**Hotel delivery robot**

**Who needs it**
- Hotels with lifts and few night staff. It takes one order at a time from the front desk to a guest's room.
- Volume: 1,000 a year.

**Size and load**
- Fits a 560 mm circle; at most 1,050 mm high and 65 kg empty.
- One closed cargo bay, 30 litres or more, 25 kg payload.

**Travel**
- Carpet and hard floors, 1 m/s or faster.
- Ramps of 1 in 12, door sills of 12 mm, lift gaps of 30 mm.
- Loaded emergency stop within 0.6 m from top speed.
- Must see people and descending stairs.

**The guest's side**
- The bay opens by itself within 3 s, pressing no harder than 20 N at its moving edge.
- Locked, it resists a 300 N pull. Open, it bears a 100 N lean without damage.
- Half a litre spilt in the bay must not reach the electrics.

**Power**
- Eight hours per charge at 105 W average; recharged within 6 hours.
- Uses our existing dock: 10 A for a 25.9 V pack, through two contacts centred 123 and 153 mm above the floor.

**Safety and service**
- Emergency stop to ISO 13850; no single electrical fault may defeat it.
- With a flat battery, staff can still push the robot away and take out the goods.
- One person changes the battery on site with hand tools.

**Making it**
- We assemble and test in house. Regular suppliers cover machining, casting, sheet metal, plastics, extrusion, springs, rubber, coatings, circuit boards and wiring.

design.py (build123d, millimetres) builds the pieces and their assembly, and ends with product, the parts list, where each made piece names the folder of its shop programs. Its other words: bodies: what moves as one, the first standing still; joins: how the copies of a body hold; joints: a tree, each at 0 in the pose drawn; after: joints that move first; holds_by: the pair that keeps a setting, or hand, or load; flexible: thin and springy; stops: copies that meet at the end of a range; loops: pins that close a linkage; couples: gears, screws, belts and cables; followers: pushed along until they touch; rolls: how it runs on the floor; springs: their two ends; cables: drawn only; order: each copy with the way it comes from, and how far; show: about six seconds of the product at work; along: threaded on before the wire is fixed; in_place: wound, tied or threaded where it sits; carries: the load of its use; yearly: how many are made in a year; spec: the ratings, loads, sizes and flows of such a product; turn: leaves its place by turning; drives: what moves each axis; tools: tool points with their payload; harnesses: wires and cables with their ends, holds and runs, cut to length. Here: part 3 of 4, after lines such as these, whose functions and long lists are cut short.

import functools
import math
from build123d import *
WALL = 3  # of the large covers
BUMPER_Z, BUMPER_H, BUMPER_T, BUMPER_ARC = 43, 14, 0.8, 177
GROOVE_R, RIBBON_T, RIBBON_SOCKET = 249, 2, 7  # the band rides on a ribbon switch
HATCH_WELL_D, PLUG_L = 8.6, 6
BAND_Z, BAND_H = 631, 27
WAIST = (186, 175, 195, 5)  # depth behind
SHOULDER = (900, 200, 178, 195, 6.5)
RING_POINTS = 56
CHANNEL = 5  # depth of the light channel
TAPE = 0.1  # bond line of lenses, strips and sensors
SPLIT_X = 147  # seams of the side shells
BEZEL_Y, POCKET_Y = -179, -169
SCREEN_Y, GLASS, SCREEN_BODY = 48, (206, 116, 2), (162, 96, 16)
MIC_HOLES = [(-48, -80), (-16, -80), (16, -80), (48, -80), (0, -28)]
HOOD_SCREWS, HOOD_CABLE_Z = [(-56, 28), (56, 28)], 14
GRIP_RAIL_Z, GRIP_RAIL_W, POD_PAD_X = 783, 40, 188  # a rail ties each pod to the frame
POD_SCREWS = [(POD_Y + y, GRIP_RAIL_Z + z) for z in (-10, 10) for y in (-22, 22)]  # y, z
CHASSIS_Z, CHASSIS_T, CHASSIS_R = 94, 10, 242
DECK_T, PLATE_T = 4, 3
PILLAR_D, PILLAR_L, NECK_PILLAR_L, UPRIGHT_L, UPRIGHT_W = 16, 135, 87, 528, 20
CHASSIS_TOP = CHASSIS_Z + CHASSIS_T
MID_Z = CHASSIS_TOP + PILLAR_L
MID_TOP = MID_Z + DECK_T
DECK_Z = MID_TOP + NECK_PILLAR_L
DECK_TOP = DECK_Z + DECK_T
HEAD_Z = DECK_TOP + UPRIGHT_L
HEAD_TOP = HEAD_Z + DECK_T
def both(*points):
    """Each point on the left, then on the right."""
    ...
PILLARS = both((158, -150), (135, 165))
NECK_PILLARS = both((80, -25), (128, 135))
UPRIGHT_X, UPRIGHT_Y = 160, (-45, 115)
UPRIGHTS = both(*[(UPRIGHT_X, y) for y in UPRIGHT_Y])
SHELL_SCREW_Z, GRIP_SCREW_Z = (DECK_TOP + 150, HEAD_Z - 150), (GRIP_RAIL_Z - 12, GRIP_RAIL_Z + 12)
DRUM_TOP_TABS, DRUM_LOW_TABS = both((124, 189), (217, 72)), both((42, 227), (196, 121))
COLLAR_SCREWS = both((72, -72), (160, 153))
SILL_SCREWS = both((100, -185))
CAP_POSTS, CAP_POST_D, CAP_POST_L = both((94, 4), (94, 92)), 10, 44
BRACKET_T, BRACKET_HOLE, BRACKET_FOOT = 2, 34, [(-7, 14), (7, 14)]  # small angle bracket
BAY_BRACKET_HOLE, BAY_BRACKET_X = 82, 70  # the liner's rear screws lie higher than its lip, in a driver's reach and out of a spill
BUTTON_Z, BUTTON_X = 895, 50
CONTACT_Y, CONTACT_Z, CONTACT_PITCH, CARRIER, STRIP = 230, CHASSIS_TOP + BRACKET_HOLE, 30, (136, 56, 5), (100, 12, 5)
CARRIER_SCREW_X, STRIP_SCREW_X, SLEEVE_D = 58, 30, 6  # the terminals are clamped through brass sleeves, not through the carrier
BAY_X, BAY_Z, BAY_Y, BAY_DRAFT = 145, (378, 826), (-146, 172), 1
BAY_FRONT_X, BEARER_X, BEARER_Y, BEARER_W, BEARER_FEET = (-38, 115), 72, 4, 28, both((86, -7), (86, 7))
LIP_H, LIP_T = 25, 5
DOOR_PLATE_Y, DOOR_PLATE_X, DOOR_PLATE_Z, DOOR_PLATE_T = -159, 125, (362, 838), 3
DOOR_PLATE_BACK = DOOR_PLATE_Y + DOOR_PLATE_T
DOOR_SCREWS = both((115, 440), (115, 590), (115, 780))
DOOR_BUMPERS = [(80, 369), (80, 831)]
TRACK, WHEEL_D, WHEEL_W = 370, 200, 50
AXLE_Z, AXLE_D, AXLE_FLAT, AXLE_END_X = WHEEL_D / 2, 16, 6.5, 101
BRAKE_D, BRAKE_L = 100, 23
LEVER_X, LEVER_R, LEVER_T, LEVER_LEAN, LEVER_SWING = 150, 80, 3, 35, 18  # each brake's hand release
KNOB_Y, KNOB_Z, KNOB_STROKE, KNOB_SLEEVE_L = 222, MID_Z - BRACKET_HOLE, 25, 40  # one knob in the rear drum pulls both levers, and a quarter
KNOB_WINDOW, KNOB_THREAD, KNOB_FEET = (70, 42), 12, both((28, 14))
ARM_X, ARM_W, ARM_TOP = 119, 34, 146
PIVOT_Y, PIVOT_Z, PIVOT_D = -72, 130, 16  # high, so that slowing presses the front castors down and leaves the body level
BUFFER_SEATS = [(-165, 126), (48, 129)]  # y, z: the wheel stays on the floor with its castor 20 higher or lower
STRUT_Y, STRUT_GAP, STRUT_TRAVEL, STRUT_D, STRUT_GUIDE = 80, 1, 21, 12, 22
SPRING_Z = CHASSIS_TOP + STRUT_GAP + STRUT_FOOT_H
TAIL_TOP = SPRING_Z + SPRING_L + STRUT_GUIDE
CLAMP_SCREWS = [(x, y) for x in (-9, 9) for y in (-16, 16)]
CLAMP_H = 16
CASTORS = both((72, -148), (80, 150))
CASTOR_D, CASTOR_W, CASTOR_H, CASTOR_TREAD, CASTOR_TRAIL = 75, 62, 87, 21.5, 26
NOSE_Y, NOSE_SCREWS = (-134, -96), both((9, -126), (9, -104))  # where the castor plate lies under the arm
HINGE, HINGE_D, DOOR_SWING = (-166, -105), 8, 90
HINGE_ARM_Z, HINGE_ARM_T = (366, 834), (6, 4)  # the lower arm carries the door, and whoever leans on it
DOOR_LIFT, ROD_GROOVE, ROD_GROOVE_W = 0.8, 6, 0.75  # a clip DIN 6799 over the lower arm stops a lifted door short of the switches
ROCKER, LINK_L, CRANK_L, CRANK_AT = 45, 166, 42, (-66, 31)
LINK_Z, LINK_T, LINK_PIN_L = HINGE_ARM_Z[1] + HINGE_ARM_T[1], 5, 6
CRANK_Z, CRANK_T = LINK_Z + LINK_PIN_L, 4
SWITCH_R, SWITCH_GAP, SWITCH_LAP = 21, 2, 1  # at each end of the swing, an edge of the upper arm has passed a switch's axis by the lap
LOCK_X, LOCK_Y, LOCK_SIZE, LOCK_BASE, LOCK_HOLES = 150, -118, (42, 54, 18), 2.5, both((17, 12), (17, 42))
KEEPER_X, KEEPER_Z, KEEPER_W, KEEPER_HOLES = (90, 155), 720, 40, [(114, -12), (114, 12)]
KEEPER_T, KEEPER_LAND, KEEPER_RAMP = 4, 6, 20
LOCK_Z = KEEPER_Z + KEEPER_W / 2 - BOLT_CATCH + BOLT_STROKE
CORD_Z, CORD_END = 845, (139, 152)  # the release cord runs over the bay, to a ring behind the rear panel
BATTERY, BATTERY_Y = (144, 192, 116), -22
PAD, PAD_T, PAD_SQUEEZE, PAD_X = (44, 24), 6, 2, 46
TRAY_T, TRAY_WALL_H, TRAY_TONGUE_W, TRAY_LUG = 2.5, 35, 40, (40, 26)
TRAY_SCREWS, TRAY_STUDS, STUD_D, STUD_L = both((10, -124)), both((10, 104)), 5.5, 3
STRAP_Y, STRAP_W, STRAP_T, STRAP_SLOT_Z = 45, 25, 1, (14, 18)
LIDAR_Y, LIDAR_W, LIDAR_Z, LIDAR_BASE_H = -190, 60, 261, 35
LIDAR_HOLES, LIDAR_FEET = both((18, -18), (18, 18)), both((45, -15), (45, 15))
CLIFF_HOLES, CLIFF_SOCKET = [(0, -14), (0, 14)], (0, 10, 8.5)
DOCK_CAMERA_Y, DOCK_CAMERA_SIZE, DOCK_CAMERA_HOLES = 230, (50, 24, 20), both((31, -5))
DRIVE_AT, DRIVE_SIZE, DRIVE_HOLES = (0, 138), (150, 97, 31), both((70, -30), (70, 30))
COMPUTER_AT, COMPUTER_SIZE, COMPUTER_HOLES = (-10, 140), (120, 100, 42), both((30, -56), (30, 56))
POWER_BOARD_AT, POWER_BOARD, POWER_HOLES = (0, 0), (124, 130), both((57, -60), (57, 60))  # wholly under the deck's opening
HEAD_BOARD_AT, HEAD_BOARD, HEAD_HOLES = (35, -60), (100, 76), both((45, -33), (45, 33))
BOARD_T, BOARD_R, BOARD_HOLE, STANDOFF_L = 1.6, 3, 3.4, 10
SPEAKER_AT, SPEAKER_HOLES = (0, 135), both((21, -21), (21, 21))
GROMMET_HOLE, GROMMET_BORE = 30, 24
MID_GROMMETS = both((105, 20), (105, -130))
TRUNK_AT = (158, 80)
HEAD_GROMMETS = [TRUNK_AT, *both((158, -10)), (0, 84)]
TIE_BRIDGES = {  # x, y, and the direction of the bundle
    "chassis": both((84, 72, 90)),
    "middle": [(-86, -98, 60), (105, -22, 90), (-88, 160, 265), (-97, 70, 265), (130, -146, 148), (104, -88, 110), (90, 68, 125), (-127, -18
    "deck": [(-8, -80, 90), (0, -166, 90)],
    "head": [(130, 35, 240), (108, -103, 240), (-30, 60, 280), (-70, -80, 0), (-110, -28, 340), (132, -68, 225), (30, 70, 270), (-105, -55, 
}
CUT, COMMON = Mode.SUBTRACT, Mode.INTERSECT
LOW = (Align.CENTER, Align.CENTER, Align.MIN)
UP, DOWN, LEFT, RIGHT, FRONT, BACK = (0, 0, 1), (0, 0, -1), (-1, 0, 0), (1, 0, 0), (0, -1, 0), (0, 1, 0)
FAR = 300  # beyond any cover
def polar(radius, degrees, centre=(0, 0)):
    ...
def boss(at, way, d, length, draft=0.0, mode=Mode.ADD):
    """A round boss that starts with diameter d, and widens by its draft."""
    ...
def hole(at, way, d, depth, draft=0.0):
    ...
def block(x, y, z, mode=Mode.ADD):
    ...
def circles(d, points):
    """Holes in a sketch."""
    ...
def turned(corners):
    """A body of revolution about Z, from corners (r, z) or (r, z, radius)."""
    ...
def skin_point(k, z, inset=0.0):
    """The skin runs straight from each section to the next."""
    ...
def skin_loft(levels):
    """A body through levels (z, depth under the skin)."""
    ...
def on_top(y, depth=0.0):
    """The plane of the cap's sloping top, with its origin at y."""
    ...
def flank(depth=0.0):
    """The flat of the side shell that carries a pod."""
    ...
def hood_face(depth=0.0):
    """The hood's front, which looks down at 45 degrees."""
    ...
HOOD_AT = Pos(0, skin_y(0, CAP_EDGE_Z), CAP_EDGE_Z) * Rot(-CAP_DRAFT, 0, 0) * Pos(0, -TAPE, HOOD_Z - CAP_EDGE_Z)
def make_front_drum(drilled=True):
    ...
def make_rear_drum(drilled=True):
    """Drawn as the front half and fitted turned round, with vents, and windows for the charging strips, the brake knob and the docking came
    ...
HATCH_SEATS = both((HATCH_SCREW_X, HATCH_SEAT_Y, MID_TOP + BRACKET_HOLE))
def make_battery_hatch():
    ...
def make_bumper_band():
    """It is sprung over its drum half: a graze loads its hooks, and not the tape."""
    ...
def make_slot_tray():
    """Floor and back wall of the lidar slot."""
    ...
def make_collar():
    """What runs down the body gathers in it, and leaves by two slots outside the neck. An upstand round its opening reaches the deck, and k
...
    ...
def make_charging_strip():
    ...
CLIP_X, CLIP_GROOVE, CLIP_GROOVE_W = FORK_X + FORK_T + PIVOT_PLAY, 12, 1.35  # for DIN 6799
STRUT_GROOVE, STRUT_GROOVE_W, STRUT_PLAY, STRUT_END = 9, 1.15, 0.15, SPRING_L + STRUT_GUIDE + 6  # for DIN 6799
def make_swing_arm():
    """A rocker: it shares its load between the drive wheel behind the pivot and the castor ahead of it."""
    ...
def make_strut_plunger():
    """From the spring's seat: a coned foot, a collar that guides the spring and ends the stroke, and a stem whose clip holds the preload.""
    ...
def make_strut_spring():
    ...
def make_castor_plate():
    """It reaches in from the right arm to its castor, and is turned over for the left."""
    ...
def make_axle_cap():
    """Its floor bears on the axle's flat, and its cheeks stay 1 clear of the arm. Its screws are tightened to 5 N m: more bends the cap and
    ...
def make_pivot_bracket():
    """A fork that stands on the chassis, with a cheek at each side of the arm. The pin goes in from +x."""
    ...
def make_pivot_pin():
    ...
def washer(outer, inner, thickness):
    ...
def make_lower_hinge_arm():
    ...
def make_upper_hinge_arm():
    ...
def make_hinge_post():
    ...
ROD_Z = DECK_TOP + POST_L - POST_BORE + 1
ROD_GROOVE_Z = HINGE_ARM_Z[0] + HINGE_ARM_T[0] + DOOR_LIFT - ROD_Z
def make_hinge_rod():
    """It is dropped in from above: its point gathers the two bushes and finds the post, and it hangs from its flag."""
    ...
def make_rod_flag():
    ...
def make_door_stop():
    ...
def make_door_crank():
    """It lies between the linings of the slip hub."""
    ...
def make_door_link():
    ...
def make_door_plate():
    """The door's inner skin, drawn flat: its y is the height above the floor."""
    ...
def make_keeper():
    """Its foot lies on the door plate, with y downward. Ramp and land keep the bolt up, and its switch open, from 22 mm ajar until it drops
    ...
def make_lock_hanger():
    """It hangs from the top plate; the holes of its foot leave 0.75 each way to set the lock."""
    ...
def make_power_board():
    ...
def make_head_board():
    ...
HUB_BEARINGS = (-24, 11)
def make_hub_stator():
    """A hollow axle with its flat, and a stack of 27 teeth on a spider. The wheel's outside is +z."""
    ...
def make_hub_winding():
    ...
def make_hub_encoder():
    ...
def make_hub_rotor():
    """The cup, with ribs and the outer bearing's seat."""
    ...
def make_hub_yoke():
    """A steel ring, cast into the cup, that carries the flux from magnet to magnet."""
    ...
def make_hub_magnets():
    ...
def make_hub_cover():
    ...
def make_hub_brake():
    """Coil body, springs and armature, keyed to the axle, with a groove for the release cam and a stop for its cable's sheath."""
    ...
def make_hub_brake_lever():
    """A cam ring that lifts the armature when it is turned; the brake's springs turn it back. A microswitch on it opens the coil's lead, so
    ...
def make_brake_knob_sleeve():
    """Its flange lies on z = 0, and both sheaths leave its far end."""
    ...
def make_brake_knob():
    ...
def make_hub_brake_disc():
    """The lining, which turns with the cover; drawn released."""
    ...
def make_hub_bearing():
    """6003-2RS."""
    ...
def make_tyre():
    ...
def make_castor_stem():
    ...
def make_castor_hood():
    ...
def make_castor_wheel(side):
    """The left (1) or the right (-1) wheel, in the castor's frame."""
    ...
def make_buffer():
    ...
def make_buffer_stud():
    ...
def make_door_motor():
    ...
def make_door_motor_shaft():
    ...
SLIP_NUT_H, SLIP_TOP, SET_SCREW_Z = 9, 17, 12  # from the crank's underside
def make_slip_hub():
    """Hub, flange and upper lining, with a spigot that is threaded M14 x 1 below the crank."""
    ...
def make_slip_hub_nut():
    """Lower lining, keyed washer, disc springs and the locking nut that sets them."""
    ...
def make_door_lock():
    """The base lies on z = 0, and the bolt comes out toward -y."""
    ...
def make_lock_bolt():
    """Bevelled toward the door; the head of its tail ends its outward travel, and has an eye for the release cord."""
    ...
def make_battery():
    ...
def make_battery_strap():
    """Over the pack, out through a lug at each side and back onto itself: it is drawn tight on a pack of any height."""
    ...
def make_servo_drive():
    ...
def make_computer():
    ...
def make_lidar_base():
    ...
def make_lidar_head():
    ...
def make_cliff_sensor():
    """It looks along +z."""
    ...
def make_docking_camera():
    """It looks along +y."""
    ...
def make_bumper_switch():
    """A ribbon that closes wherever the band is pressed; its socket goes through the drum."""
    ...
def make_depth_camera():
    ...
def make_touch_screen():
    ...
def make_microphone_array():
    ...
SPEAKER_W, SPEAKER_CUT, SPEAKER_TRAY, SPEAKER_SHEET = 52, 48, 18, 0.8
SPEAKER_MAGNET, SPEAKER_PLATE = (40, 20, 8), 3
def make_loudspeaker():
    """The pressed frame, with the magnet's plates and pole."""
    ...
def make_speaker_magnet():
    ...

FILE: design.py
def make_speaker_cone():
    a, c, low, roll = SPEAKER_CUT / 2 - 1.5, SPEAKER_MAGNET[1] / 2 - 1.4, 2.5 - SPEAKER_TRAY, 0.08 * SPEAKER_W
    under, over = SPEAKER_SHEET, SPEAKER_SHEET + 0.4
    with BuildPart() as part:
        with BuildSketch(Plane.XZ):
            with BuildLine():
                for z in (under, over):
                    Line((a + 1.5, z), (a - 0.5, z))
                    ThreePointArc((a - 0.5, z), (a - 0.5 - roll / 2, z + 0.35 * roll), (a - 0.5 - roll, z))
                    Line((a - 0.5 - roll, z), (c, low + z))
                    ThreePointArc((c, low + z), (c / 2, low + z + 0.26 * c), (0, low + z + 0.35 * c))
                Line((a + 1.5, under), (a + 1.5, over))
                Line((0, low + 0.35 * c + under), (0, low + 0.35 * c + over))
            make_face()
        revolve(axis=Axis.Z)
        with BuildSketch(Plane.XY.offset(under)):
            Circle(SPEAKER_W / 2 - 0.5)
            Circle(a + 0.5, mode=CUT)
            circles(6.8, SPEAKER_HOLES)
        extrude(amount=1.2)
    return part.part


TAG_Y, TAG_Z = (0.8 - SPEAKER_CUT / 2, 0.9 - SPEAKER_MAGNET[0] / 2), -SPEAKER_TRAY - 1


def make_speaker_tags():
    with BuildPart() as part:
        block((-5, 5), (TAG_Y[1] - 2.8, TAG_Y[1]), (TAG_Z, -SPEAKER_TRAY))
        for x in (-3, 3):
            block((x - 1.2, x + 1.2), TAG_Y, (TAG_Z - 0.5, TAG_Z))
    return part.part


def led_ring():
    return skin_loft([(BAND_Z + z, CHANNEL - TAPE - 1.6) for z in (-5, 5)]) - skin_loft([(BAND_Z + z, CHANNEL - TAPE) for z in (-6, 6)])


@functools.cache
def make_flank_led_strip():
    y, z = SHELL_WIRE_HOLES[0]
    with BuildPart() as part:
        add(led_ring())
        block((SPLIT_X + 5, FAR), (-130, FAR), (DECK_Z, HEAD_Z), COMMON)
        block((WAIST[0] - CHANNEL - 6, WAIST[0] - CHANNEL + 1), (y - 3, y + 3), (z - 2.5, z + 2.5))  # socket
    return part.part


def make_door_led_strip():
    with BuildPart() as part:
        add(led_ring())
        block((-SPLIT_X, SPLIT_X), (-FAR, 0), (DECK_Z, HEAD_Z), COMMON)
    return part.part


def make_pod_led_strip():
    with BuildPart() as part:
        Box(50, 10, 1.6, align=LOW)
        block((-3, 3), (-2.5, 2.5), (-6, 0))  # socket
    return part.part


def make_proximity_switch():
    return turned([(0, 0), (4, 0), (4, 38), (3, 40), (0, 40)])


STOP_THREAD, STOP_DEEP, STOP_TAG, STOP_TAGS = 9.5, 28, 6, both((4.4, -6.66), (4.4, 6.66))
PUSH_THREAD, PUSH_DEEP, PUSH_TAG, PUSH_TAGS = 15, 26, 7, (-4, 0, 4)
NUT_SEAT = 2  # the buttons' nuts are drawn this far behind the panel's front


def make_stop_button():
    return turned([(0, 0), (6.71, 0), (6.71, 5), (10, 5, 1.2), (10, 0), (8, 0), (8, -STOP_THREAD), (0, -STOP_THREAD)])


def make_stop_button_head():
    return turned([(0, 4.2), (6.56, 4.2), (6.56, 13), (15, 13, 1.5), (15, 27, 7), (0, 27)])


def make_stop_button_nut():
    with BuildPart() as part:
        with BuildSketch(Plane.XY.offset(-NUT_SEAT)):
            Circle(10)
            with PolarLocations(10, 12):
                Circle(1, mode=CUT)
            Circle(8, mode=CUT)
        extrude(amount=-4)
    return part.part


def make_stop_button_contacts():
    coupling = STOP_THREAD + 6
    with BuildPart() as part:
        block((-10, 10), (-10, 10), (-coupling, -STOP_THREAD))
        fillet(part.edges().filter_by(Axis.Z), 2)
        for x, y in STOP_TAGS:
            block((x - 4.25, x + 4.25), (-8.9, 8.9), (-STOP_DEEP, -coupling))
            block((x - 1.4, x + 1.4), (y - 0.25, y + 0.25), (-STOP_DEEP - STOP_TAG, -STOP_DEEP))
    return part.part


def make_push_button():
    with BuildPart() as part:
        add(turned([(0, -3.1), (6.1, -3.1), (6.1, 2), (8.2, 2), (9, 1.2), (9, 0), (8, 0), (8, -PUSH_THREAD), (7, -PUSH_THREAD), (7, -PUSH_DEEP), (0, -PUSH_DEEP)]))
        for x in PUSH_TAGS:
            block((x - 0.25, x + 0.25), (-1.4, 1.4), (-PUSH_DEEP - PUSH_TAG, -PUSH_DEEP))
        hole((-7, 0, 2 - PUSH_DEEP - PUSH_TAG), RIGHT, 1.2, 14)
    return part.part


def make_push_button_nut():
    with BuildPart() as part:
        add(Pos(0, 0, -NUT_SEAT - 3) * hexagon(18, 16.08, 3))
    return part.part


def make_push_button_cap():
    return turned([(0, -0.5), (6, -0.5), (6, 2.3, 0.25), (0, 2.3)])


# ---------------------------------------------------------------- standard parts
def screw(d, length, head, height, key, crown=0.0, point=0.0):
    """The head bears on z = 0. crown rounds it, and point tapers the tip."""
    tip = [(0.1 * d, -length), (d / 2, point - length)] if point else [(0.39 * d, -length), (d / 2, 0.12 * d - length)]
    with BuildPart() as part:
        add(turned([(0, -length), *tip, (d / 2, 0), (head / 2, 0), (head / 2, height, crown or 0.4), (0, height)]))
        with BuildSketch(Plane.XY.offset(height)):
            RegularPolygon(key / 2, 6, major_radius=False)
        extrude(amount=-0.6 * height, mode=CUT)
    return part.part


def hexagon(flats, bore, height):
    with BuildPart() as part:
        with BuildSketch():
            RegularPolygon(flats / 2, 6, major_radius=False)
            Circle(bore / 2, mode=CUT)
        extrude(amount=height)
    return part.part


def flanged_bush(bore, length, flange):
    r = bore / 2
    return turned([(r + 0.03, 1), (flange / 2, 1), (flange / 2, 0), (r + 1.02, 0), (r + 1.02, 1.8 - length), (r + 0.7, 1 - length), (r + 0.03, 1 - length)])


def e_clip(groove, outer, thickness):
    with BuildPart() as part:
        add(washer(outer, groove, thickness))
        block((-0.425 * groove, 0.425 * groove), (0, outer), (0, thickness), CUT)
    return part.part


def make_tray_stud():
    with BuildPart() as part:
        add(turned([(0, -6), (1.5, -6), (2, -5.5), (2, 0), (STUD_D / 2, 0), (STUD_D / 2, STUD_L), (4.25, STUD_L), (4.25, STUD_L + 2.4, 0.4), (0, STUD_L + 2.4)]))
        block((-5, 5), (-0.6, 0.6), (STUD_L + 1.2, STUD_L + 2.4), CUT)
    return part.part


def make_hatch_plug():
    r = HATCH_WELL_D / 2 + 0.2
    return turned([(0, 0), (r - 0.6, 0), (r, 1), (r, PLUG_L, 0.5), (0, PLUG_L)])


def make_shoulder_screw():
    with BuildPart() as part:
        with Locations((0, 0, LINK_PIN_L)):
            add(screw(4, LINK_PIN_L + 5, 9, 4, 2.5))
        boss((0, 0, 0), UP, 5, LINK_PIN_L)
    return part.part


def make_set_screw():
    return turned([(0, -8), (1.5, -8), (2, -7.5), (2, 0), (1, 0), (1, -2.3), (0, -2.3)])


def make_clinch_nut():
    return turned([(2, -0.9), (2.7, -0.9), (2.7, 0), (3.95, 0), (3.95, 2), (2, 2)])


def make_grommet():
    r, bore, t, lip = GROMMET_HOLE / 2, GROMMET_BORE / 2, DECK_T, 2.2
    return turned([(bore, -lip, 0.4), (r + 3.5, -lip, 0.9), (r + 3.5, 0, 0.9), (r, 0), (r, t), (r + 3.5, t, 0.9), (r + 3.5, t + lip, 0.9), (bore, t + lip, 0.4)])


def make_door_bumper():
    return turned([(0, 0), (6, 0), (5, -10, 2), (0, -10)])


# ---------------------------------------------------------------- assembly
def facing(at, way):
    return Plane(at, z_dir=way).location


def standing(points, z):
    return [Pos(x, y, z) for x, y in points]


def hanging(points, z):
    return [Pos(x, y, z) * FLIP for x, y in points]


HERE = Location()
WHEELS = [Plane((side * TRACK / 2, 0, AXLE_Z), x_dir=(0, side, 0), z_dir=(side, 0, 0)).location for side in (-1, 1)]
ACROSS = [Pos(0, 0, BAND_Z) * Rot(0, angle, 0) * Pos(0, 0, -BAND_Z) for angle in (180, 0)]  # a piece of the band, left and right
POD_LAMP = Plane((skin_point(RING_POINTS / 4, SHELL_WIRE_HOLES[1][1]).X + TAPE, 0, SHELL_WIRE_HOLES[1][1]), x_dir=BACK, z_dir=flank().z_dir).location
POD_LAMPS = [Pos(0, SHELL_WIRE_HOLES[1][0]) * turn * POD_LAMP for turn in (TURN, HERE)]
CAMERA_AT = HOOD_AT * hood_face(2.5 + TAPE).location * Pos(0, -2.2)
SCREEN_AT, MICROPHONES_AT = on_top(SCREEN_Y, -TAPE).location, on_top(MIC_HOLES[0][1], WALL + TAPE).location
BUTTONS = [Plane((x, SHOULDER[3], BUTTON_Z), x_dir=RIGHT, z_dir=BACK).location for x in (-BUTTON_X, 0, BUTTON_X)]
CARRIER_AT = Plane((0, CONTACT_Y, CONTACT_Z), x_dir=LEFT, z_dir=BACK).location
CLIPS = [Plane((x + side * CLIP_X, y, PIVOT_Z), x_dir=(0, -side, 0), z_dir=(side, 0, 0)).location for x, y in PIVOTS for side in (-1, 1)]
STRUTS = both((ARM_X, STRUT_Y))
LEVERS = [at * Rot(0, 0, side * LEVER_LEAN) for at, side in zip(WHEELS, (-1, 1))]
KNOB_AT = facing((0, KNOB_Y, KNOB_Z), BACK)
BATTERY_PADS = [*[TRAY_AT * Pos(*at) for y in (-STRAP_Y, STRAP_Y) for at in both((PAD_X, y, TRAY_T))],
                *[TRAY_AT * Plane(at, x_dir=RIGHT, z_dir=(0, -end, 0)).location for end in (-1, 1) for at in both((PAD_X, end * TRAY_END, TRAY_WALL_H - PAD[1] / 2))]]
BUFFERS = [Pos(side * ARM_X, y, z) for side in (-1, 1) for y, z in BUFFER_SEATS]
CASTOR_PLACES = [Pos(x, y, CASTOR_H) * Rot(0, 0, 90) for x, y in CASTORS]
CLIFF_BRACKETS = [Pos(0, 0, DECK_Z - BRACKET_T) * at for at in CLIFF_PLACES]
CLIFF_SENSORS = [CLIFF_BRACKETS[0] * CLIFF_SEAT, CLIFF_BRACKETS[1] * CLIFF_SEAT * TURN, REAR_CLIFF]
GRIP_RAILS = [Plane((side * (UPRIGHT_X + UPRIGHT_W / 2), GRIP_RAIL_Y, GRIP_RAIL_Z), x_dir=BACK, z_dir=(side, 0, 0)).location for side in (-1, 1)]

ANGLE_BRACKETS, BAY_BRACKETS = CHASSIS_BRACKETS + MID_BRACKETS + DECK_BRACKETS + HEAD_BRACKETS, LOW_BAY_BRACKETS + HIGH_BAY_BRACKETS
BRACKET_NUTS = {  # the last angle bracket only guides the release cord
    **{f"Angle bracket-{k}": at * facing((0, BRACKET_T, BRACKET_HOLE), BACK) for k, at in enumerate(ANGLE_BRACKETS[:-1], 1)},
    **{f"Bay bracket-{k}": at * facing((0, 0, BAY_BRACKET_HOLE), FRONT) for k, at in enumerate(BAY_BRACKETS, 1)}}
CRANK_PLACE = Pos(*CRANK_AT, CRANK_Z) * Rot(0, 0, CRANK_SHUT)
LOCK_AT = Plane((LOCK_X, LOCK_Y, LOCK_Z), x_dir=BACK, z_dir=RIGHT).location

if __name__ == "__main__":
    m8x20, m3x6 = screw(8, 20, 13, 8, 6), screw(3, 6, 5.7, 1.65, 2, 1.3)
    m6x12, m6x16, m6x20, m6x30 = (screw(6, length, 10, 6, 5) for length in (12, 16, 20, 30))
    m4x8, m4x10, m4x12 = (screw(4, length, 7.6, 2.2, 2.5, 1.8) for length in (8, 10, 12))
    tapping_long, tapping_stout = (screw(4.2, length, 8, 3.5, 3, 1.5, 3.4) for length in (32, 19))
    tapping_short, ribbon, grip_rail, pod_lens, cliff_bracket = screw(3.5, 13, 6.6, 2.9, 2.5, 1.2, 2.8), make_bumper_switch(), make_grip_rail(), make_pod_lens(), make_cliff_bracket()
    band, door_lens, bracket, bay_bracket, plug = make_bumper_band(), make_door_lens(), make_angle_bracket(), make_bay_bracket(), make_hatch_plug()
    post, neck_post, upright, strip = make_pillar(), make_neck_pillar(), make_upright(), make_charging_strip()
    arm, axle_cap, castor_plate, fork, pivot_pin, clip = make_swing_arm(), make_axle_cap(), make_castor_plate(), make_pivot_bracket(), make_pivot_pin(), e_clip(CLIP_GROOVE, 23, 1.3)
    plunger, spring, strut_clip, lever = make_strut_plunger(), make_strut_spring(), e_clip(STRUT_GROOVE, 18.5, 1.1), make_hub_brake_lever()
    pad, strap, stud = make_battery_pad(), make_battery_strap(), make_tray_stud()
    buffer, buffer_stud, brake, brake_disc = make_buffer(), make_buffer_stud(), make_hub_brake(), make_hub_brake_disc()
    stator, winding, encoder, rotor = make_hub_stator(), make_hub_winding(), make_hub_encoder(), make_hub_rotor()
    yoke, magnets, cover, bearing, tyre = make_hub_yoke(), make_hub_magnets(), make_hub_cover(), make_hub_bearing(), make_tyre()
    stem, hood, left_roller, right_roller, castor_washer = make_castor_stem(), make_castor_hood(), make_castor_wheel(1), make_castor_wheel(-1), washer(20, 10.5, 2)
    arm_bush, hinge_bush, grommet, bumper = flanged_bush(PIVOT_D, 12, 24), flanged_bush(HINGE_D, 5.5, 15), make_grommet(), make_door_bumper()
    cliff, switch, button, flank_strip, pod_strip = make_cliff_sensor(), make_proximity_switch(), make_push_button(), make_flank_led_strip(), make_pod_led_strip()
    standoff, sleeve, cap_post, clinch, shoulder = washer(4.2, 3, STANDOFF_L), washer(SLEEVE_D, 4.3, CARRIER[2]), make_cap_post(), make_clinch_nut(), make_shoulder_screw()
    switch_nut, castor_nut, button_nut, button_cap, door_stop = hexagon(13, 8, 4), hexagon(16, 10, 5), make_push_button_nut(), make_push_button_cap(), make_door_stop()
    assembly = Compound(children=[
        Pos(0, 0, CHASSIS_Z) * make_chassis(),  # Chassis-1
        *[at * stem for at in CASTOR_PLACES],  # Castor stem
        *[at * hood for at in CASTOR_PLACES],  # Castor hood
        *[at * left_roller for at in CASTOR_PLACES],  # Castor left wheel
        *[at * right_roller for at in CASTOR_PLACES],  # Castor right wheel
        *[at * castor_nut for at in CASTOR_PLACES],  # Castor nut
        *[at * castor_washer for at in hanging(CASTORS, CHASSIS_Z)],  # Castor washer
        *[at * post for at in standing(PILLARS, CHASSIS_TOP)],  # Pillar
        *[at * m8x20 for at in hanging(PILLARS, CHASSIS_Z) + standing(PILLARS, MID_TOP)],  # Pillar screw
        *[at * turn * fork for at, turn in zip(standing(PIVOTS, CHASSIS_TOP), (TURN, HERE))],  # Pivot bracket
        *[at * m6x20 for at in hanging(FORK_HOLES, CHASSIS_Z)],  # Pivot bracket screw
        *[at * arm for at in standing(PIVOTS, PIVOT_Z)],  # Swing arm
        *[facing((x + side * ARM_W / 2, y, PIVOT_Z), (side, 0, 0)) * arm_bush for x, y in PIVOTS for side in (-1, 1)],  # Arm bush
        *[at * buffer for at in BUFFERS],  # Buffer
        *[at * buffer_stud for at in BUFFERS],  # Buffer stud
        *[at * plunger for at in standing(STRUTS, SPRING_Z)],  # Strut plunger
        *[at * spring for at in standing(STRUTS, SPRING_Z)],  # Strut spring
        *[at * TURN * strut_clip for at in standing(STRUTS, TAIL_TOP)],  # Strut clip
        *[at * castor_plate for at in (Pos(0, 0, CHASSIS_TOP) * TURN * FLIP, Pos(0, 0, CHASSIS_Z))],  # Castor plate
        *[at * m6x20 for at in hanging(around(both((ARM_X, 0)), NOSE_SCREWS), CHASSIS_Z)],  # Castor plate screw
        *[facing((x, y, PIVOT_Z), RIGHT) * pivot_pin for x, y in PIVOTS],  # Pivot pin
        *[at * clip for at in CLIPS],  # Pivot clip
        *[Pos(*at) * axle_cap for at in both((ARM_X, 0, AXLE_Z - 0.5 - CLAMP_H))],  # Axle cap
        *[at * m6x30 for at in hanging(around(both((ARM_X, 0)), CLAMP_SCREWS), AXLE_Z - 0.5 - CLAMP_H)],  # Axle screw
        *[at * stator for at in WHEELS],  # Hub stator
        *[at * winding for at in WHEELS],  # Hub winding
        *[at * Pos(0, 0, 2) * encoder for at in WHEELS],  # Hub encoder
        *[at * rotor for at in WHEELS],  # Hub rotor
        *[at * yoke for at in WHEELS],  # Hub yoke
        *[at * magnets for at in WHEELS],  # Hub magnet ring
        *[at * cover for at in WHEELS],  # Hub cover
        *[at * Pos(0, 0, z) * bearing for at in WHEELS for z in HUB_BEARINGS],  # Hub bearing
        *[at * tyre for at in WHEELS],  # Tyre
        *[at * brake for at in WHEELS],  # Hub brake
        *[at * Pos(0, 0, -WHEEL_W / 2) * FLIP * brake_disc for at in WHEELS],  # Hub brake disc
        *[at * lever for at in LEVERS],  # Hub brake lever
        TRAY_AT * make_battery_tray(),  # Battery tray-1
        *[at * pad for at in BATTERY_PADS],  # Battery pad
        Pos(0, BATTERY_Y, BATTERY_Z) * make_battery(),  # Battery-1
        *[TRAY_AT * Pos(0, y) * strap for y in (-STRAP_Y, STRAP_Y)],  # Battery strap
        *[TRAY_AT * at * stud for at in standing(TRAY_STUDS, 0)],  # Tray stud
        *[TRAY_AT * at * m6x12 for at in standing(TRAY_SCREWS, TRAY_T)],  # Tray screw
        *[at * bracket for at in ANGLE_BRACKETS],  # Angle bracket
        *[at * clinch for at in BRACKET_NUTS.values()],  # Bracket nut
        *[at * Pos(x, y, BRACKET_T) * m4x8 for at in ANGLE_BRACKETS for x, y in BRACKET_FOOT],  # Bracket screw
        Pos(*DRIVE_AT, CHASSIS_TOP) * make_servo_drive(),  # Servo drive-1
        *[at * m4x8 for at in standing(DRIVE_SCREWS, CHASSIS_TOP + 2)],  # Drive screw
        *[at * cliff for at in CLIFF_SENSORS],  # Cliff sensor
        *[at * cliff_bracket for at in CLIFF_BRACKETS],  # Cliff bracket
        *[at * m4x8 for at in hanging(CLIFF_SCREWS, DECK_Z - BRACKET_T)],  # Cliff bracket screw
        Pos(0, DOCK_CAMERA_Y, MID_TOP) * make_docking_camera(),  # Docking camera-1
        *[at * Pos(0, 0, 2) * m3x6 for at in [sensor * Pos(*xy) for sensor in CLIFF_SENSORS for xy in CLIFF_HOLES] + standing(DOCK_CAMERA_SCREWS, MID_TOP)],  # Sensor screw
        CARRIER_AT * make_contact_carrier(),  # Contact carrier-1
        *[CARRIER_AT * Pos(0, side * CONTACT_PITCH / 2, CARRIER[2]) * strip for side in (-1, 1)],  # Charging strip
        *[CARRIER_AT * at * sleeve for at in standing(STRIP_SCREWS, 0)],  # Terminal sleeve
        *[CARRIER_AT * at * m4x10 for at in hanging(STRIP_SCREWS, 0)],  # Terminal screw
        *[CARRIER_AT * Pos(*at) * m4x10 for at in both((CARRIER_SCREW_X, 0, CARRIER[2]))],  # Carrier screw
        Pos(0, 0, MID_Z) * make_middle_deck(),  # Middle deck-1
        KNOB_BRACKET_AT * make_knob_bracket(),  # Knob bracket-1
        *[KNOB_BRACKET_AT * at * m4x8 for at in standing(KNOB_FEET, BRACKET_T)],  # Knob bracket screw
        KNOB_AT * make_brake_knob_sleeve(),  # Brake knob sleeve-1
        KNOB_AT * make_brake_knob(),  # Brake knob-1
        KNOB_AT * Pos(0, 0, -BRACKET_T) * FLIP * hexagon(18, KNOB_THREAD, 6),  # Brake knob nut-1
        *[at * grommet for at in standing(MID_GROMMETS, MID_Z) + standing([TRUNK_AT], DECK_Z) + standing(HEAD_GROMMETS, HEAD_Z)],  # Grommet
        *[at * neck_post for at in standing(NECK_PILLARS, MID_TOP)],  # Neck pillar
        *[at * m8x20 for at in hanging(NECK_PILLARS, MID_Z) + standing(NECK_PILLARS, DECK_TOP)],  # Neck screw
        Pos(0, LIDAR_Y, MID_Z - BRACKET_T) * make_lidar_bracket(),  # Lidar bracket-1
        *[at * m4x8 for at in hanging(LIDAR_SCREWS, MID_Z - BRACKET_T)],  # Lidar bracket screw
        Pos(0, LIDAR_Y, LIDAR_Z) * make_lidar_base(),  # Lidar base-1
        Pos(0, LIDAR_Y, LIDAR_Z + LIDAR_BASE_H) * make_lidar_head(),  # Lidar head-1
        *[at * m3x6 for at in hanging(around([(0, LIDAR_Y)], LIDAR_HOLES), LIDAR_Z - BRACKET_T)],  # Lidar screw
        Pos(*COMPUTER_AT, MID_TOP) * make_computer(),  # Navigation computer-1
        *[at * m4x8 for at in standing(COMPUTER_SCREWS, MID_TOP + 2)],  # Computer screw
        *[at * standoff for at in standing(POWER_POSTS, MID_Z) + standing(HEAD_POSTS, HEAD_Z)],  # Board standoff
        Pos(*POWER_BOARD_AT, MID_Z + STANDOFF_L) * make_power_board(),  # Power board-1
        Pos(*HEAD_BOARD_AT, HEAD_Z + STANDOFF_L) * make_head_board(),  # Head board-1
        *[Pos(0, 0, STANDOFF_L + BOARD_T) * at * m3x6 for at in standing(POWER_POSTS, MID_Z) + standing(HEAD_POSTS, HEAD_Z)],  # Board screw
        HERE * make_front_drum(),  # Front drum-1
        TURN * make_rear_drum(),  # Rear drum-1
        *[at * m4x8 for at in hanging(tabs(DRUM_TOP_TABS), MID_Z - WALL) + hanging(tabs(DRUM_LOW_TABS), CHASSIS_Z - WALL)],  # Drum screw
        *[Pos(0, 0, BUMPER_Z) * turn * ribbon for turn in (TURN, HERE)],  # Bumper switch
        *[Pos(0, 0, BUMPER_Z) * turn * Rot(0, 0, 90 - BUMPER_ARC / 2) * band for turn in (TURN, HERE)],  # Bumper band
        HERE * make_battery_hatch(),  # Battery hatch-1
        *[facing((x, y - WALL, z), FRONT) * m4x8 for x, y, z in HATCH_SEATS],  # Hatch screw
        *[facing((x, y - WALL - 2.2, z), FRONT) * plug for x, y, z in HATCH_SEATS],  # Hatch plug
        HERE * make_slot_tray(),  # Slot tray-1
        HERE * make_collar(),  # Collar-1
        Pos(0, 0, DECK_Z) * make_body_deck(),  # Body deck-1
        Pos(0, 0, DECK_TOP) * make_deck_kerb(),  # Deck kerb-1
        *[at * tapping_long for at in standing(COLLAR_SCREWS, DECK_TOP)],  # Collar screw
        HERE * make_sill(),  # Sill-1
        *[at * tapping_short for at in hanging(SILL_SCREWS, DECK_Z)],  # Sill screw
        *[at * upright for at in standing(UPRIGHTS, DECK_TOP)],  # Upright
        *[at * m6x16 for at in hanging(UPRIGHTS, DECK_Z) + standing(UPRIGHTS, HEAD_TOP)],  # Upright screw
        *[at * grip_rail for at in GRIP_RAILS],  # Grip rail
        *[facing((side * (UPRIGHT_X + UPRIGHT_W / 2 + BRACKET_T), y, z), (side, 0, 0)) * m4x8 for side in (-1, 1) for y in UPRIGHT_Y for z in GRIP_SCREW_Z],  # Grip rail screw
        *[at * bay_bracket for at in BAY_BRACKETS],  # Bay bracket
        *[at * Pos(x, y, BRACKET_T) * m4x8 for at in BAY_BRACKETS for x, y in BRACKET_FOOT],  # Bay bracket screw
        Pos(0, BEARER_Y, DECK_TOP) * make_floor_bearer(),  # Floor bearer-1
        *[at * m4x8 for at in standing(BEARER_SCREWS, DECK_TOP + BRACKET_T)],  # Bearer screw
        Pos(0, 0, HEAD_Z) * make_top_plate(),  # Top plate-1
        MOTOR_AT * make_door_motor(),  # Door motor-1
        Pos(*CRANK_AT, HEAD_TOP) * Rot(0, 0, CRANK_SHUT) * FLIP * make_door_motor_shaft(),  # Door motor shaft-1
        *[at * m4x8 for at in hanging(MOTOR_SCREWS, HEAD_Z)],  # Motor screw
        CRANK_PLACE * make_slip_hub(),  # Slip hub-1
        CRANK_PLACE * make_door_crank(),  # Door crank-1
        CRANK_PLACE * make_slip_hub_nut(),  # Slip hub nut-1
        CRANK_PLACE * facing((-11, 0, SET_SCREW_Z), LEFT) * make_set_screw(),  # Crank set screw-1
        Pos(*CRANK_PIN, LINK_Z) * Rot(0, 0, LINK_ANGLE) * make_door_link(),  # Door link-1
        *[at * shoulder for at in hanging([CRANK_PIN], CRANK_Z) + standing([DOOR_PIN], LINK_Z)],  # Link pin
        *[at * switch for at in standing(PROXIMITY_SWITCHES, LINK_Z + SWITCH_GAP)],  # Proximity switch
        *[at * switch_nut for at in standing(PROXIMITY_SWITCHES, HEAD_TOP)],  # Switch nut
        Pos(*SPEAKER_AT, HEAD_TOP) * make_loudspeaker(),  # Loudspeaker-1
        Pos(*SPEAKER_AT, HEAD_TOP) * make_speaker_magnet(),  # Speaker magnet-1
        Pos(*SPEAKER_AT, HEAD_TOP) * make_speaker_cone(),  # Speaker cone-1
        Pos(*SPEAKER_AT, HEAD_TOP) * make_speaker_tags(),  # Speaker terminals-1
        *[at * m3x6 for at in standing(SPEAKER_SCREWS, HEAD_TOP + SPEAKER_SHEET)],  # Speaker screw
        *[at * cap_post for at in standing(CAP_POSTS, HEAD_TOP)],  # Cap post
        *[at * m4x10 for at in hanging(CAP_POSTS, HEAD_Z) + standing(CAP_POSTS, HEAD_TOP + CAP_POST_L + WALL)],  # Cap screw
        HERE * make_left_shell(),  # Left shell-1
        HERE * make_right_shell(),  # Right shell-1
        *[facing((side * (UPRIGHT_X - UPRIGHT_W / 2), y, z), (-side, 0, 0)) * tapping_long for side in (-1, 1) for y in UPRIGHT_Y for z in SHELL_SCREW_Z],  # Shell screw
        *[at * flank_strip for at in ACROSS],  # Flank LED strip
        HERE * make_left_band_lens(),  # Left band lens-1
        HERE * make_right_band_lens(),  # Right band lens-1
        *[at * pod_strip for at in POD_LAMPS],  # Pod LED strip
        HERE * make_left_pod(),  # Left pod-1
        HERE * make_right_pod(),  # Right pod-1
        Plane(both(tuple(POD_LENS_SEAT.offset(POD_LENS_T).origin))[0], x_dir=POD_LENS_SEAT.x_dir, z_dir=both(tuple(-POD_LENS_SEAT.z_dir))[0]).location * pod_lens,  # Pod lens-1
        POD_LENS_SEAT.location * pod_lens,  # Pod lens-2
        *[facing((side * (POD_PAD_X - BRACKET_T), y, z), (-side, 0, 0)) * tapping_stout for side in (-1, 1) for y, z in POD_SCREWS],  # Pod screw
        HERE * make_cargo_liner(),  # Cargo liner-1
        Plane.XZ.offset(-BAY_Y[0] - LIP_T).location * make_cargo_lip(),  # Cargo lip-1
        *[facing(at, FRONT) * m4x8 for at in LINER_SCREWS],  # Liner screw
        *[facing((x, BAY_Y[0], z), BACK) * bumper for x, z in DOOR_BUMPERS],  # Door bumper
        Pos(*HINGE, DECK_TOP) * make_hinge_post(),  # Hinge post-1
        Pos(*HINGE, DECK_Z) * FLIP * screw(8, 16, 13, 8, 6),  # Hinge post screw-1
        Pos(*HINGE, ROD_Z) * make_hinge_rod(),  # Hinge rod-1
        Pos(*HINGE, ROD_Z + ROD_GROOVE_Z) * Rot(0, 0, OPEN_LEG + 90) * e_clip(ROD_GROOVE, 12, 0.7),  # Hinge clip-1
        Pos(*HINGE, HEAD_TOP) * make_rod_flag(),  # Rod flag-1
        *[at * m4x8 for at in standing(FLAG_SCREWS, HEAD_TOP + BRACKET_T)],  # Flag screw
        *[at * door_stop for at in standing([DOOR_STOP], DECK_TOP) + hanging([DOOR_STOP], HEAD_Z)],  # Door stop
        *[at * m6x16 for at in hanging([DOOR_STOP], DECK_Z) + standing([DOOR_STOP], HEAD_TOP)],  # Door stop screw
        Pos(*HINGE, HINGE_ARM_Z[0]) * make_lower_hinge_arm(),  # Lower hinge arm-1
        Pos(*HINGE, HINGE_ARM_Z[1]) * make_upper_hinge_arm(),  # Upper hinge arm-1
        *[at * hinge_bush for at in hanging([HINGE], HINGE_ARM_Z[0]) + standing([HINGE], LINK_Z)],  # Hinge bush
        Plane.XZ.offset(-DOOR_PLATE_BACK).location * make_door_plate(),  # Door plate-1
        *[facing((x, DOOR_PLATE_Y, z), FRONT) * clinch for x, z in HINGE_SCREWS + KEEPER_SCREWS],  # Clinch nut
        *[facing((x, DOOR_PLATE_BACK + HINGE_ARM_T[z > BAND_Z], z), BACK) * m4x12 for x, z in HINGE_SCREWS],  # Hinge screw
        Plane((0, DOOR_PLATE_BACK, KEEPER_Z), x_dir=RIGHT, z_dir=BACK).location * make_keeper(),  # Keeper-1
        *[facing((x, DOOR_PLATE_BACK + KEEPER_T, z), BACK) * m4x10 for x, z in KEEPER_SCREWS],  # Keeper screw
        Pos(*HANGER_AT, HEAD_TOP) * make_lock_hanger(),  # Lock hanger-1
        *[at * m4x8 for at in standing(HANGER_SCREWS, HEAD_TOP + PLATE_T)],  # Hanger screw
        LOCK_AT * make_door_lock(),  # Door lock-1
        LOCK_AT * make_lock_bolt(),  # Lock bolt-1
        *[LOCK_AT * at * m3x6 for at in standing(LOCK_HOLES, LOCK_BASE)],  # Lock screw
        facing((LOCK_X, LOCK_Y, CORD_Z), RIGHT) * hinge_bush,  # Cord bush-1
        Pos(CORD_END[0], CORD_END[1] + 12.5, HEAD_Z - BRACKET_HOLE - 1.4) * washer(25, 21, 2.8),  # Release ring-1
        HERE * make_door(),  # Door-1
        *[facing((x, DOOR_PLATE_BACK, z), BACK) * tapping_short for x, z in DOOR_SCREWS],  # Door screw
        HERE * make_door_led_strip(),  # Door LED strip-1
        *[at * door_lens for at in ACROSS],  # Door lens
        HERE * make_badge_bezel(),  # Badge bezel-1
        Pos(0, BEZEL_Y, BAND_Z) * Rot(90, 0, 0) * make_badge(),  # Badge-1
        HERE * make_rear_panel(),  # Rear panel-1
        *[facing((x, y + WALL, z), BACK) * m4x8 for x, y, z in REAR_SCREWS],  # Rear screw
        BUTTONS[0] * button,  # Power button-1
        BUTTONS[0] * button_cap,  # Power button head-1
        BUTTONS[0] * Pos(0, 0, NUT_SEAT - WALL) * button_nut,  # Power button nut-1
        BUTTONS[1] * make_stop_button(),  # Emergency stop button-1
        BUTTONS[1] * make_stop_button_head(),  # Emergency stop button head-1
        BUTTONS[1] * Pos(0, 0, NUT_SEAT - WALL) * make_stop_button_nut(),  # Emergency stop button nut-1
        BUTTONS[1] * make_stop_button_contacts(),  # Emergency stop button contacts-1
        BUTTONS[2] * button,  # Release button-1
        BUTTONS[2] * button_cap,  # Release button head-1
        BUTTONS[2] * Pos(0, 0, NUT_SEAT - WALL) * button_nut,  # Release button nut-1
        HERE * make_cap(),  # Cap-1
        HOOD_AT * make_camera_hood(),  # Camera hood-1
        CAMERA_AT * make_depth_camera(),  # Depth camera-1
        *[HOOD_AT * facing((x, WALL + TAPE, z), BACK) * tapping_short for x, z in HOOD_SCREWS],  # Hood screw
        MICROPHONES_AT * make_microphone_array(),  # Microphone array-1
        SCREEN_AT * make_touch_screen(),  # Touch screen-1
    ])


# ---------------------------------------------------------------- wiring
# Rails
#   +24V        battery, 25.9 V, through a fuse of 20 A; 10 A from the dock through a fuse of 15 A and an ideal diode, of which 7.7 A or more charge the pack: 5.5 hours
#   +24V_DRIVE  through the stop relays K1 and K2 (30 A each, in series; precharged past K2 through K3, and measured), 9 A, 24 A for seconds: servo drive
#   +24V_DOOR   from +24V_DRIVE through a fuse of 2 A, 0.7 A: door bridge
#   +24V_BRAKE  through a fuse of 2 A, 1.1 A: the coils that release the two brakes
#   +24V_STOP   through a fuse of 0.25 A, 0.1 A: the two stop channels, each through a switch that the controller pulses to test it
#   +24V_AUX    through a fuse of 4 A, 2.3 A: one converter on each board
#   +12V        power board 2.4 A: computer, lidar, cliff sensors; head board 1.9 A, 2.5 A while the lock pulls: screen, lights, proximity switches, lock
#   +3V3        a regulator on each board, 40 mA: controller, CAN transceiver, door encoder
# Units
#   hub motors, their encoders and Hall sensors   servo drive, 2 x 15 A: Left motor, Right motor
#   wheel brakes, applied without current         power board J13, J14: Left brake, Right brake. With no current at all, the brake knob frees them by its cables
#   door motor and its encoder                    head board J2, DRV8871: Door motor
#   door lock and its bolt switch                 head board J11; shut without current, and held open while the motor moves the door: Door lock
#   door shut and door open switches              head board J3, J4; the bay is locked only with the door shut and the bolt out: Door switches
#   cliff sensors and bumper switches             power board J7, J8, J12: Front cliff sensors, Rear sensors, Front bumper
#   lidar; docking camera; depth camera, screen   computer: Lidar data; Docking camera; Trunk
#   stop button                                   two channels: contact A feeds K1, contact B feeds K2 and K3, and each a transistor in the brakes' return and an input of its own;
#                                                 either alone cuts drives and door and applies the brakes: Rear buttons, Trunk
#   release button                                feeds a transistor that releases the brakes while it is held, to push the robot: Rear buttons, Trunk
#   power button                                  the battery's switch input: Rear buttons, Trunk, Battery
# In every plug, a stop channel's return lies two pins or more from its feed and from each supply.
TRUNK = ["+24V_AUX", "STOP_A_OUT", "ON_A", "CANH", "RELEASE", "STOP_A_BACK", "+24V_DOOR", "STOP_B_OUT", "ON_B", "CANL", "GND", "STOP_B_BACK"]

LAMP, BRAKE = ["+12V", "LIGHT_RETURN"], ["+24V_BRAKE", "BRAKE_RETURN"]
POWER_PINS = {"J1": ["GND", "+BATT"], "J2": ["GND", "+24V_DRIVE"], "J3": ["GND", "+DOCK"], "J4": TRUNK, "J5": ["+12V", "GND", "CANH", "CANL"], "J6": ["+12V", "GND"],
              "J7": ["+12V", "GND", "CLIFF_L", "+12V", "GND", "CLIFF_R"], "J8": ["+12V", "GND", "CLIFF_B", "BUMPER_B", "GND"], "J9": ["CANH", "CANL", "GND"], "J11": ["ON_A", "ON_B"],
              "J12": ["BUMPER_F", "GND"], "J13": BRAKE, "J14": BRAKE}
HEAD_PINS = {"J1": TRUNK, "J2": ["MOTOR_A", "MOTOR_B", "GND", "+3V3", "ENC_A", "ENC_B"], "J3": ["+12V", "GND", "DOOR_SHUT"], "J4": ["+12V", "GND", "DOOR_OPEN"],
             "J5": 2 * LAMP, "J6": 2 * LAMP, "J7": LAMP, "J8": ["+12V", "GND"], "J11": ["+12V", "LOCK_RETURN", "LOCKED", "GND"],
             "J9": ["RELEASE", "RELEASE_FEED", "ON_A", "ON_B", "STOP_A_OUT", "STOP_B_OUT", "GND", "STOP_A_BACK", "STOP_B_BACK"]}
COLOURS = {"GND": "black", "LIGHT_RETURN": "black", "LOCK_RETURN": "black", "BRAKE_RETURN": "black", "CANH": "yellow", "CANL": "green"}
SIGNAL_COLOURS = ["blue", "orange", "white", "brown", "violet", "grey", "pink"]


def power_board(reference):
    return {"board": "Power board-1", "ref": reference}


def head_board(reference):
    return {"board": "Head board-1", "ref": reference}


def socket(on, by, at, out, row=RIGHT, **more):
    return {"on": on, "by": by, "at": tuple(at), "out": tuple(out), "row": row, **more}


def screen_socket(by, x, y):
    return socket("Touch screen-1", by, (SCREEN_AT * Pos(x, y, -SCREEN_BODY[2])).position, -on_top(0).z_dir)


def tie(on, at, along=UP):
    return {"tie": on, "at": at, "along": along}


def bridge_tie(plate, k, lift):
    """A tie on a plate's bridge, with the bundle's middle so far over the plate, or under it."""
    copy, under, top = {"chassis": ("Chassis-1", CHASSIS_Z, CHASSIS_TOP), "middle": ("Middle deck-1", MID_Z, MID_TOP),
                        "deck": ("Body deck-1", DECK_Z, DECK_TOP), "head": ("Top plate-1", HEAD_Z, HEAD_TOP)}[plate]
    x, y, angle = TIE_BRIDGES[plate][k]
    return tie(copy, (x, y, (top if lift > 0 else under) + lift), (*polar(1, angle), 0))


def cable_clip(on, at, along):
    """Self-adhesive."""
    return {"by": "tape", "on": on, "at": at, "along": along}


def pillar_tie(k, angle, z):
    return tie(f"Pillar-{k}", (*polar(PILLAR_D / 2 + 1.6, angle, PILLARS[k - 1]), z))


def wires(nets, start, end, size, amps, first=1):
    """One wire for each net, pin to pin; at the start they count from the first pin. amps: of the first wires, the others carry signals."""
    return [[net, f"{start}.{first + k}", f"{end}.{k + 1}", f"{size} {'red' if net[0] == '+' else COLOURS.get(net, SIGNAL_COLOURS[k % 7])}", amps[k] if k < len(amps) else 0.02] for k, net in enumerate(nets)]


def cable(kind, d, wire_list):
    """The wires as the cores of one cable."""
    start, end = (pin.split(".")[0] for pin in wire_list[0][1:3])
    return {"kind": kind, "d": d, "from": start, "to": end, "cores": [[net, a.split(".")[1], b.split(".")[1], size.split()[-1], amps] for net, a, b, size, amps in wire_list]}


def harness(name, after, ends, holds, runs, wire_list, **more):
    return {"name": name, "after": after, "ends": ends, "holds": holds, "runs": runs, "wires": wire_list, **more}


def covered(cover, *via):
    return {"via": list(via), "cover": cover}


def motor_harness(k, side, x):
    return harness(
        f"{side.title()} motor", "Drive screw-4",
        {"hub": socket(f"Hub stator-{k}", "lead", (x * AXLE_END_X, 0, AXLE_Z), (-x, 0, 0), BACK, pitch=0.5),
         "phases": socket("Servo drive-1", "MR30", (x * 50, 125, DRIVE_TOP), UP, BACK), "encoder": socket("Servo drive-1", "JST XH 7", (x * 50, 155, DRIVE_TOP), UP, BACK)},
        {"t": bridge_tie("chassis", k - 1, 4)},
        [["hub", 150, (x * 83, -4, 118), (x * 86, 18, 148), (x * 86, 46, 122), "t", 130, (x * 84, 110, 132), (x * 66, 122, 165), "phases"], ["t", 130, (x * 80, 120, 122), (x * 64, 148, 152), "encoder"]],
        wires(["U", "V", "W"], "hub", "phases", "AWG18 silicone", [7, 7, 7]),
        cables=[cable("7x0.08 screened flex cable", 3.4, wires(["+5V", "GND", "A", "B", "HALL_U", "HALL_V", "HALL_W"], "hub", "encoder", "AWG28", [0.1, 0.1], 4))])


def brake_harness(k, side, x):
    return harness(
        f"{side.title()} brake", "Board screw-4",
        {"coil": socket(f"Hub brake-{k}", "lead", (x * 140, 0, AXLE_Z + BRAKE_D / 2), UP, pitch=1.6), "board": {**power_board(f"J{12 + k}"), "keyed": "red housing"}},
        {"t": bridge_tie("middle", 6 + k, -1.6)},
        [["coil", 135, (x * 140, -25, 190), (x * 140, -48, 218), "t", 130, (x * 108, 15, 241), (x * 80, 34, 278), "board"]],
        wires(BRAKE, "board", "coil", "AWG24 flex", [0.55, 0.55]))


def cliff_socket(k):
    return socket(f"Cliff sensor-{k}", "JST GH 3", (CLIFF_SENSORS[k - 1] * Pos(CLIFF_SOCKET)).position, Plane(CLIFF_SENSORS[k - 1]).y_dir, tuple(Plane(CLIFF_SENSORS[k - 1]).x_dir))


def bumper_socket(k, y):
    """Plugged from under the skirt."""
    return socket(f"Bumper switch-{k}", "JST GH 2", (0, y * (GROOVE_R - RIBBON_SOCKET), BUMPER_Z + BUMPER_H / 2), (0, -y, 0), after=f"Bumper band-{k}")


def light_harness(k, side, x):
    (flank_y, flank_z), reference = SHELL_WIRE_HOLES[0], f"J{4 + k}"
    rise, branch = {"left": (110, 95), "right": (130, 115)}[side]
    return harness(
        f"{side.title()} lights", f"Shell screw-{4 * k}",
        {"flank": socket(f"Flank LED strip-{k}", "JST GH 2", (x * (WAIST[0] - CHANNEL - 6), flank_y, flank_z), (-x, 0, 0), BACK),
         "pod": socket(f"Pod LED strip-{k}", "JST GH 2", (POD_LAMPS[k - 1] * Pos(0, 0, -6)).position, (-x, 0, 0), BACK), "board": head_board(reference)},
        {**{f"t{n}": tie(f"Upright-{k}", (x * UPRIGHT_X, UPRIGHT_Y[0] + 9, z)) for n, z in enumerate((740, 820), 1)}, "t3": bridge_tie("head", 3 + k, 1.5)},
        [["flank", 140, (x * 160, 5, 650), "t1", 81, "t2", rise, (x * 158, -10, 863), "t3", 120, "board"], ["pod", branch, "t3"]],
        wires(LAMP, "board", "flank", "AWG26", [0.25, 0.25]) + wires(LAMP, "board", "pod", "AWG26", [0.05, 0.05], 3))


def stop_channel(name, colour):
    """From the head board through one contact of the stop button, and back."""
    return [[net, f"board.{HEAD_PINS['J9'].index(net) + 1}", f"stop {name.lower()}.{tag}", f"AWG26 {colour}", 0.05] for tag, net in enumerate((f"STOP_{name}_OUT", f"STOP_{name}_BACK"), 1)]


SIDES = [(1, "left", -1), (2, "right", 1)]
BATTERY_FRONT, DRIVE_TOP, PORT_Z = BATTERY_Y - BATTERY[1] / 2, CHASSIS_TOP + DRIVE_SIZE[2], MID_TOP + 26
COMPUTER_LEFT, COMPUTER_RIGHT, COMPUTER_FRONT = COMPUTER_AT[0] - COMPUTER_SIZE[0] / 2, COMPUTER_AT[0] + COMPUTER_SIZE[0] / 2, COMPUTER_AT[1] - COMPUTER_SIZE[1] / 2
UNDER_ARM, DOOR_PLUG, HUNG = HINGE_ARM_Z[1] - 1.1, (-135, -160, 768), {"after": "Link pin-2"}
TRUNK_WIRES = wires(TRUNK, "base", "head", "AWG22", [1, 0.05, 0.02, 0.02, 0.02, 0.05, 0.7, 0.05, 0.02, 0.02, 1.7, 0.05])
HARNESSES = [
    *[make(*side) for make in (motor_harness, brake_harness, light_harness) for side in SIDES],
    harness("Front cliff sensors", "Cliff bracket screw-4",
            {"left": {**cliff_socket(1), "keyed": "red housing"}, "right": cliff_socket(2), "board": {**power_board("J7"), "after": "Neck screw-8"}},
            {"t": bridge_tie("deck", 1, -1.7), "g": cable_clip("Body deck-1", (6, -100, DECK_Z - 1.7), BACK)},
            [["left", 70, (-30, -190, 326), (-6, -184, 327), "t", 70, "g", 140, (7, -30, 310), "board"], ["right", 70, (30, -190, 326), (6, -184, 327), "t"]],
            wires(POWER_PINS["J7"][:3], "board", "left", "AWG26", []) + wires(POWER_PINS["J7"][3:], "board", "right", "AWG26", [], 4)),
    harness("Front bumper", "Board screw-4",
            {"ribbon": bumper_socket(1, -1), "board": {**power_board("J12"), "keyed": "red housing"}},
            {"g1": cable_clip("Chassis-1", (20, -212, CHASSIS_Z - 1.2), RIGHT), "g2": cable_clip("Chassis-1", (102, -207, CHASSIS_Z - 1.2), RIGHT),  # underneath, out of the battery's way
             "t1": pillar_tie(2, 225, 185), "t2": bridge_tie("middle", 4, -1.2), "t3": bridge_tie("middle", 5, 1.2)},
            [["ribbon", 75, (2, -216, 70), "g1", 85, "g2", 145, (134, -204.5, 99), (148, -178, 135), "t1", 70, "t2", 80, (105, -130, 241), "t3", 110, (74, -46, 262), (63, -30, 276), "board"]],
            wires(POWER_PINS["J12"], "board", "ribbon", "AWG26", [])),
    harness("Rear sensors", "Board screw-4",
            {"cliff": cliff_socket(3), "ribbon": bumper_socket(2, 1), "board": power_board("J8")},
            {"g1": cable_clip("Chassis-1", (22, 224, CHASSIS_TOP + 1.7), FRONT), "g2": cable_clip("Chassis-1", (90, 196, CHASSIS_TOP + 1.7), RIGHT),
             "t1": pillar_tie(4, 180, 190), "t2": bridge_tie("middle", 9, -1.7)},
            [["ribbon", 100, (12, 222, 62), (22, 243.5, 99), "g1", 90, (35, 200, 106), "g2", 115, (122, 175, 135), "t1", 130, (118, 120, 220), "t2", 135, (111, 24, 241), (85, 14, 280), "board"],
             ["cliff", 75, (30, 228, 83), (23, 243.5, 99), "g1"]],
            wires(POWER_PINS["J8"][:3], "board", "cliff", "AWG26", []) + wires(POWER_PINS["J8"][3:], "board", "ribbon", "AWG26", [], 4)),
    harness("Docking camera", "Board screw-4",
            {"camera": socket("Docking camera-1", "USB-C", (DOCK_CAMERA_SIZE[0] / 2, DOCK_CAMERA_Y - 5, MID_TOP + 12), RIGHT, BACK),
             "computer": socket("Navigation computer-1", "USB-A", (COMPUTER_RIGHT, 150, PORT_Z), RIGHT, BACK)}, {},
            [["camera", 135, (104, 190, 262), "computer"]], [], cables=[{"kind": "USB cable", "d": 3.5, "from": "computer", "to": "camera", "amps": 0.3}]),
    harness("Battery", "Board screw-4",
            {"pack": socket("Battery-1", "XT60", (-50, BATTERY_FRONT, BATTERY_Z + 59), FRONT, UP), "switch": socket("Battery-1", "JST XH 2", (-50, BATTERY_FRONT, BATTERY_Z + 84), FRONT, UP),
             "inlet": power_board("J1"), "on": power_board("J11")},
            {"y": {"at": (-100, -166, 205), "along": (-0.6, 0.3, 0.7)}, "t": bridge_tie("middle", 0, 4.6)},
            [["pack", 90, (-68, -168, 178), "y", 95, (-103, -131, 241), "t", 125, (-72, -72, 272), (-58, -56, 303), "inlet"], ["switch", 80, (-68, -156, 194), "y"], ["t", 90, (-68, -56, 274), "on"]],
            wires(POWER_PINS["J1"], "pack", "inlet", "AWG12 silicone", [13, 13]) + wires(POWER_PINS["J11"], "switch", "on", "AWG26", [])),
    harness("Drive supply", "Board screw-4",
            {"board": power_board("J2"), "drive": socket("Servo drive-1", "XT60", (20, 105, DRIVE_TOP), UP)}, {"t1": bridge_tie("middle", 1, 4.4), "t2": bridge_tie("middle", 6, -4.4)},
            [["board", 140, (64, -58, 303), (92, -58, 276), "t1", 110, (105, 6, 257), (104, 20, 241), (102, 35, 226), "t2", 140, (45, 105, 208), "drive"]],
            wires(POWER_PINS["J2"], "board", "drive", "AWG12 silicone", [9, 9])),
    harness("Drive bus", "Board screw-4",
            {"board": power_board("J9"), "drive": socket("Servo drive-1", "JST XH 3", (-10, 105, DRIVE_TOP), UP)}, {},
            [covered("twisted", "board", 290, (76, 26, 280), (98, 20, 241), (78, 60, 215), (10, 95, 185), "drive")],
            wires(POWER_PINS["J9"], "board", "drive", "AWG24", [])),
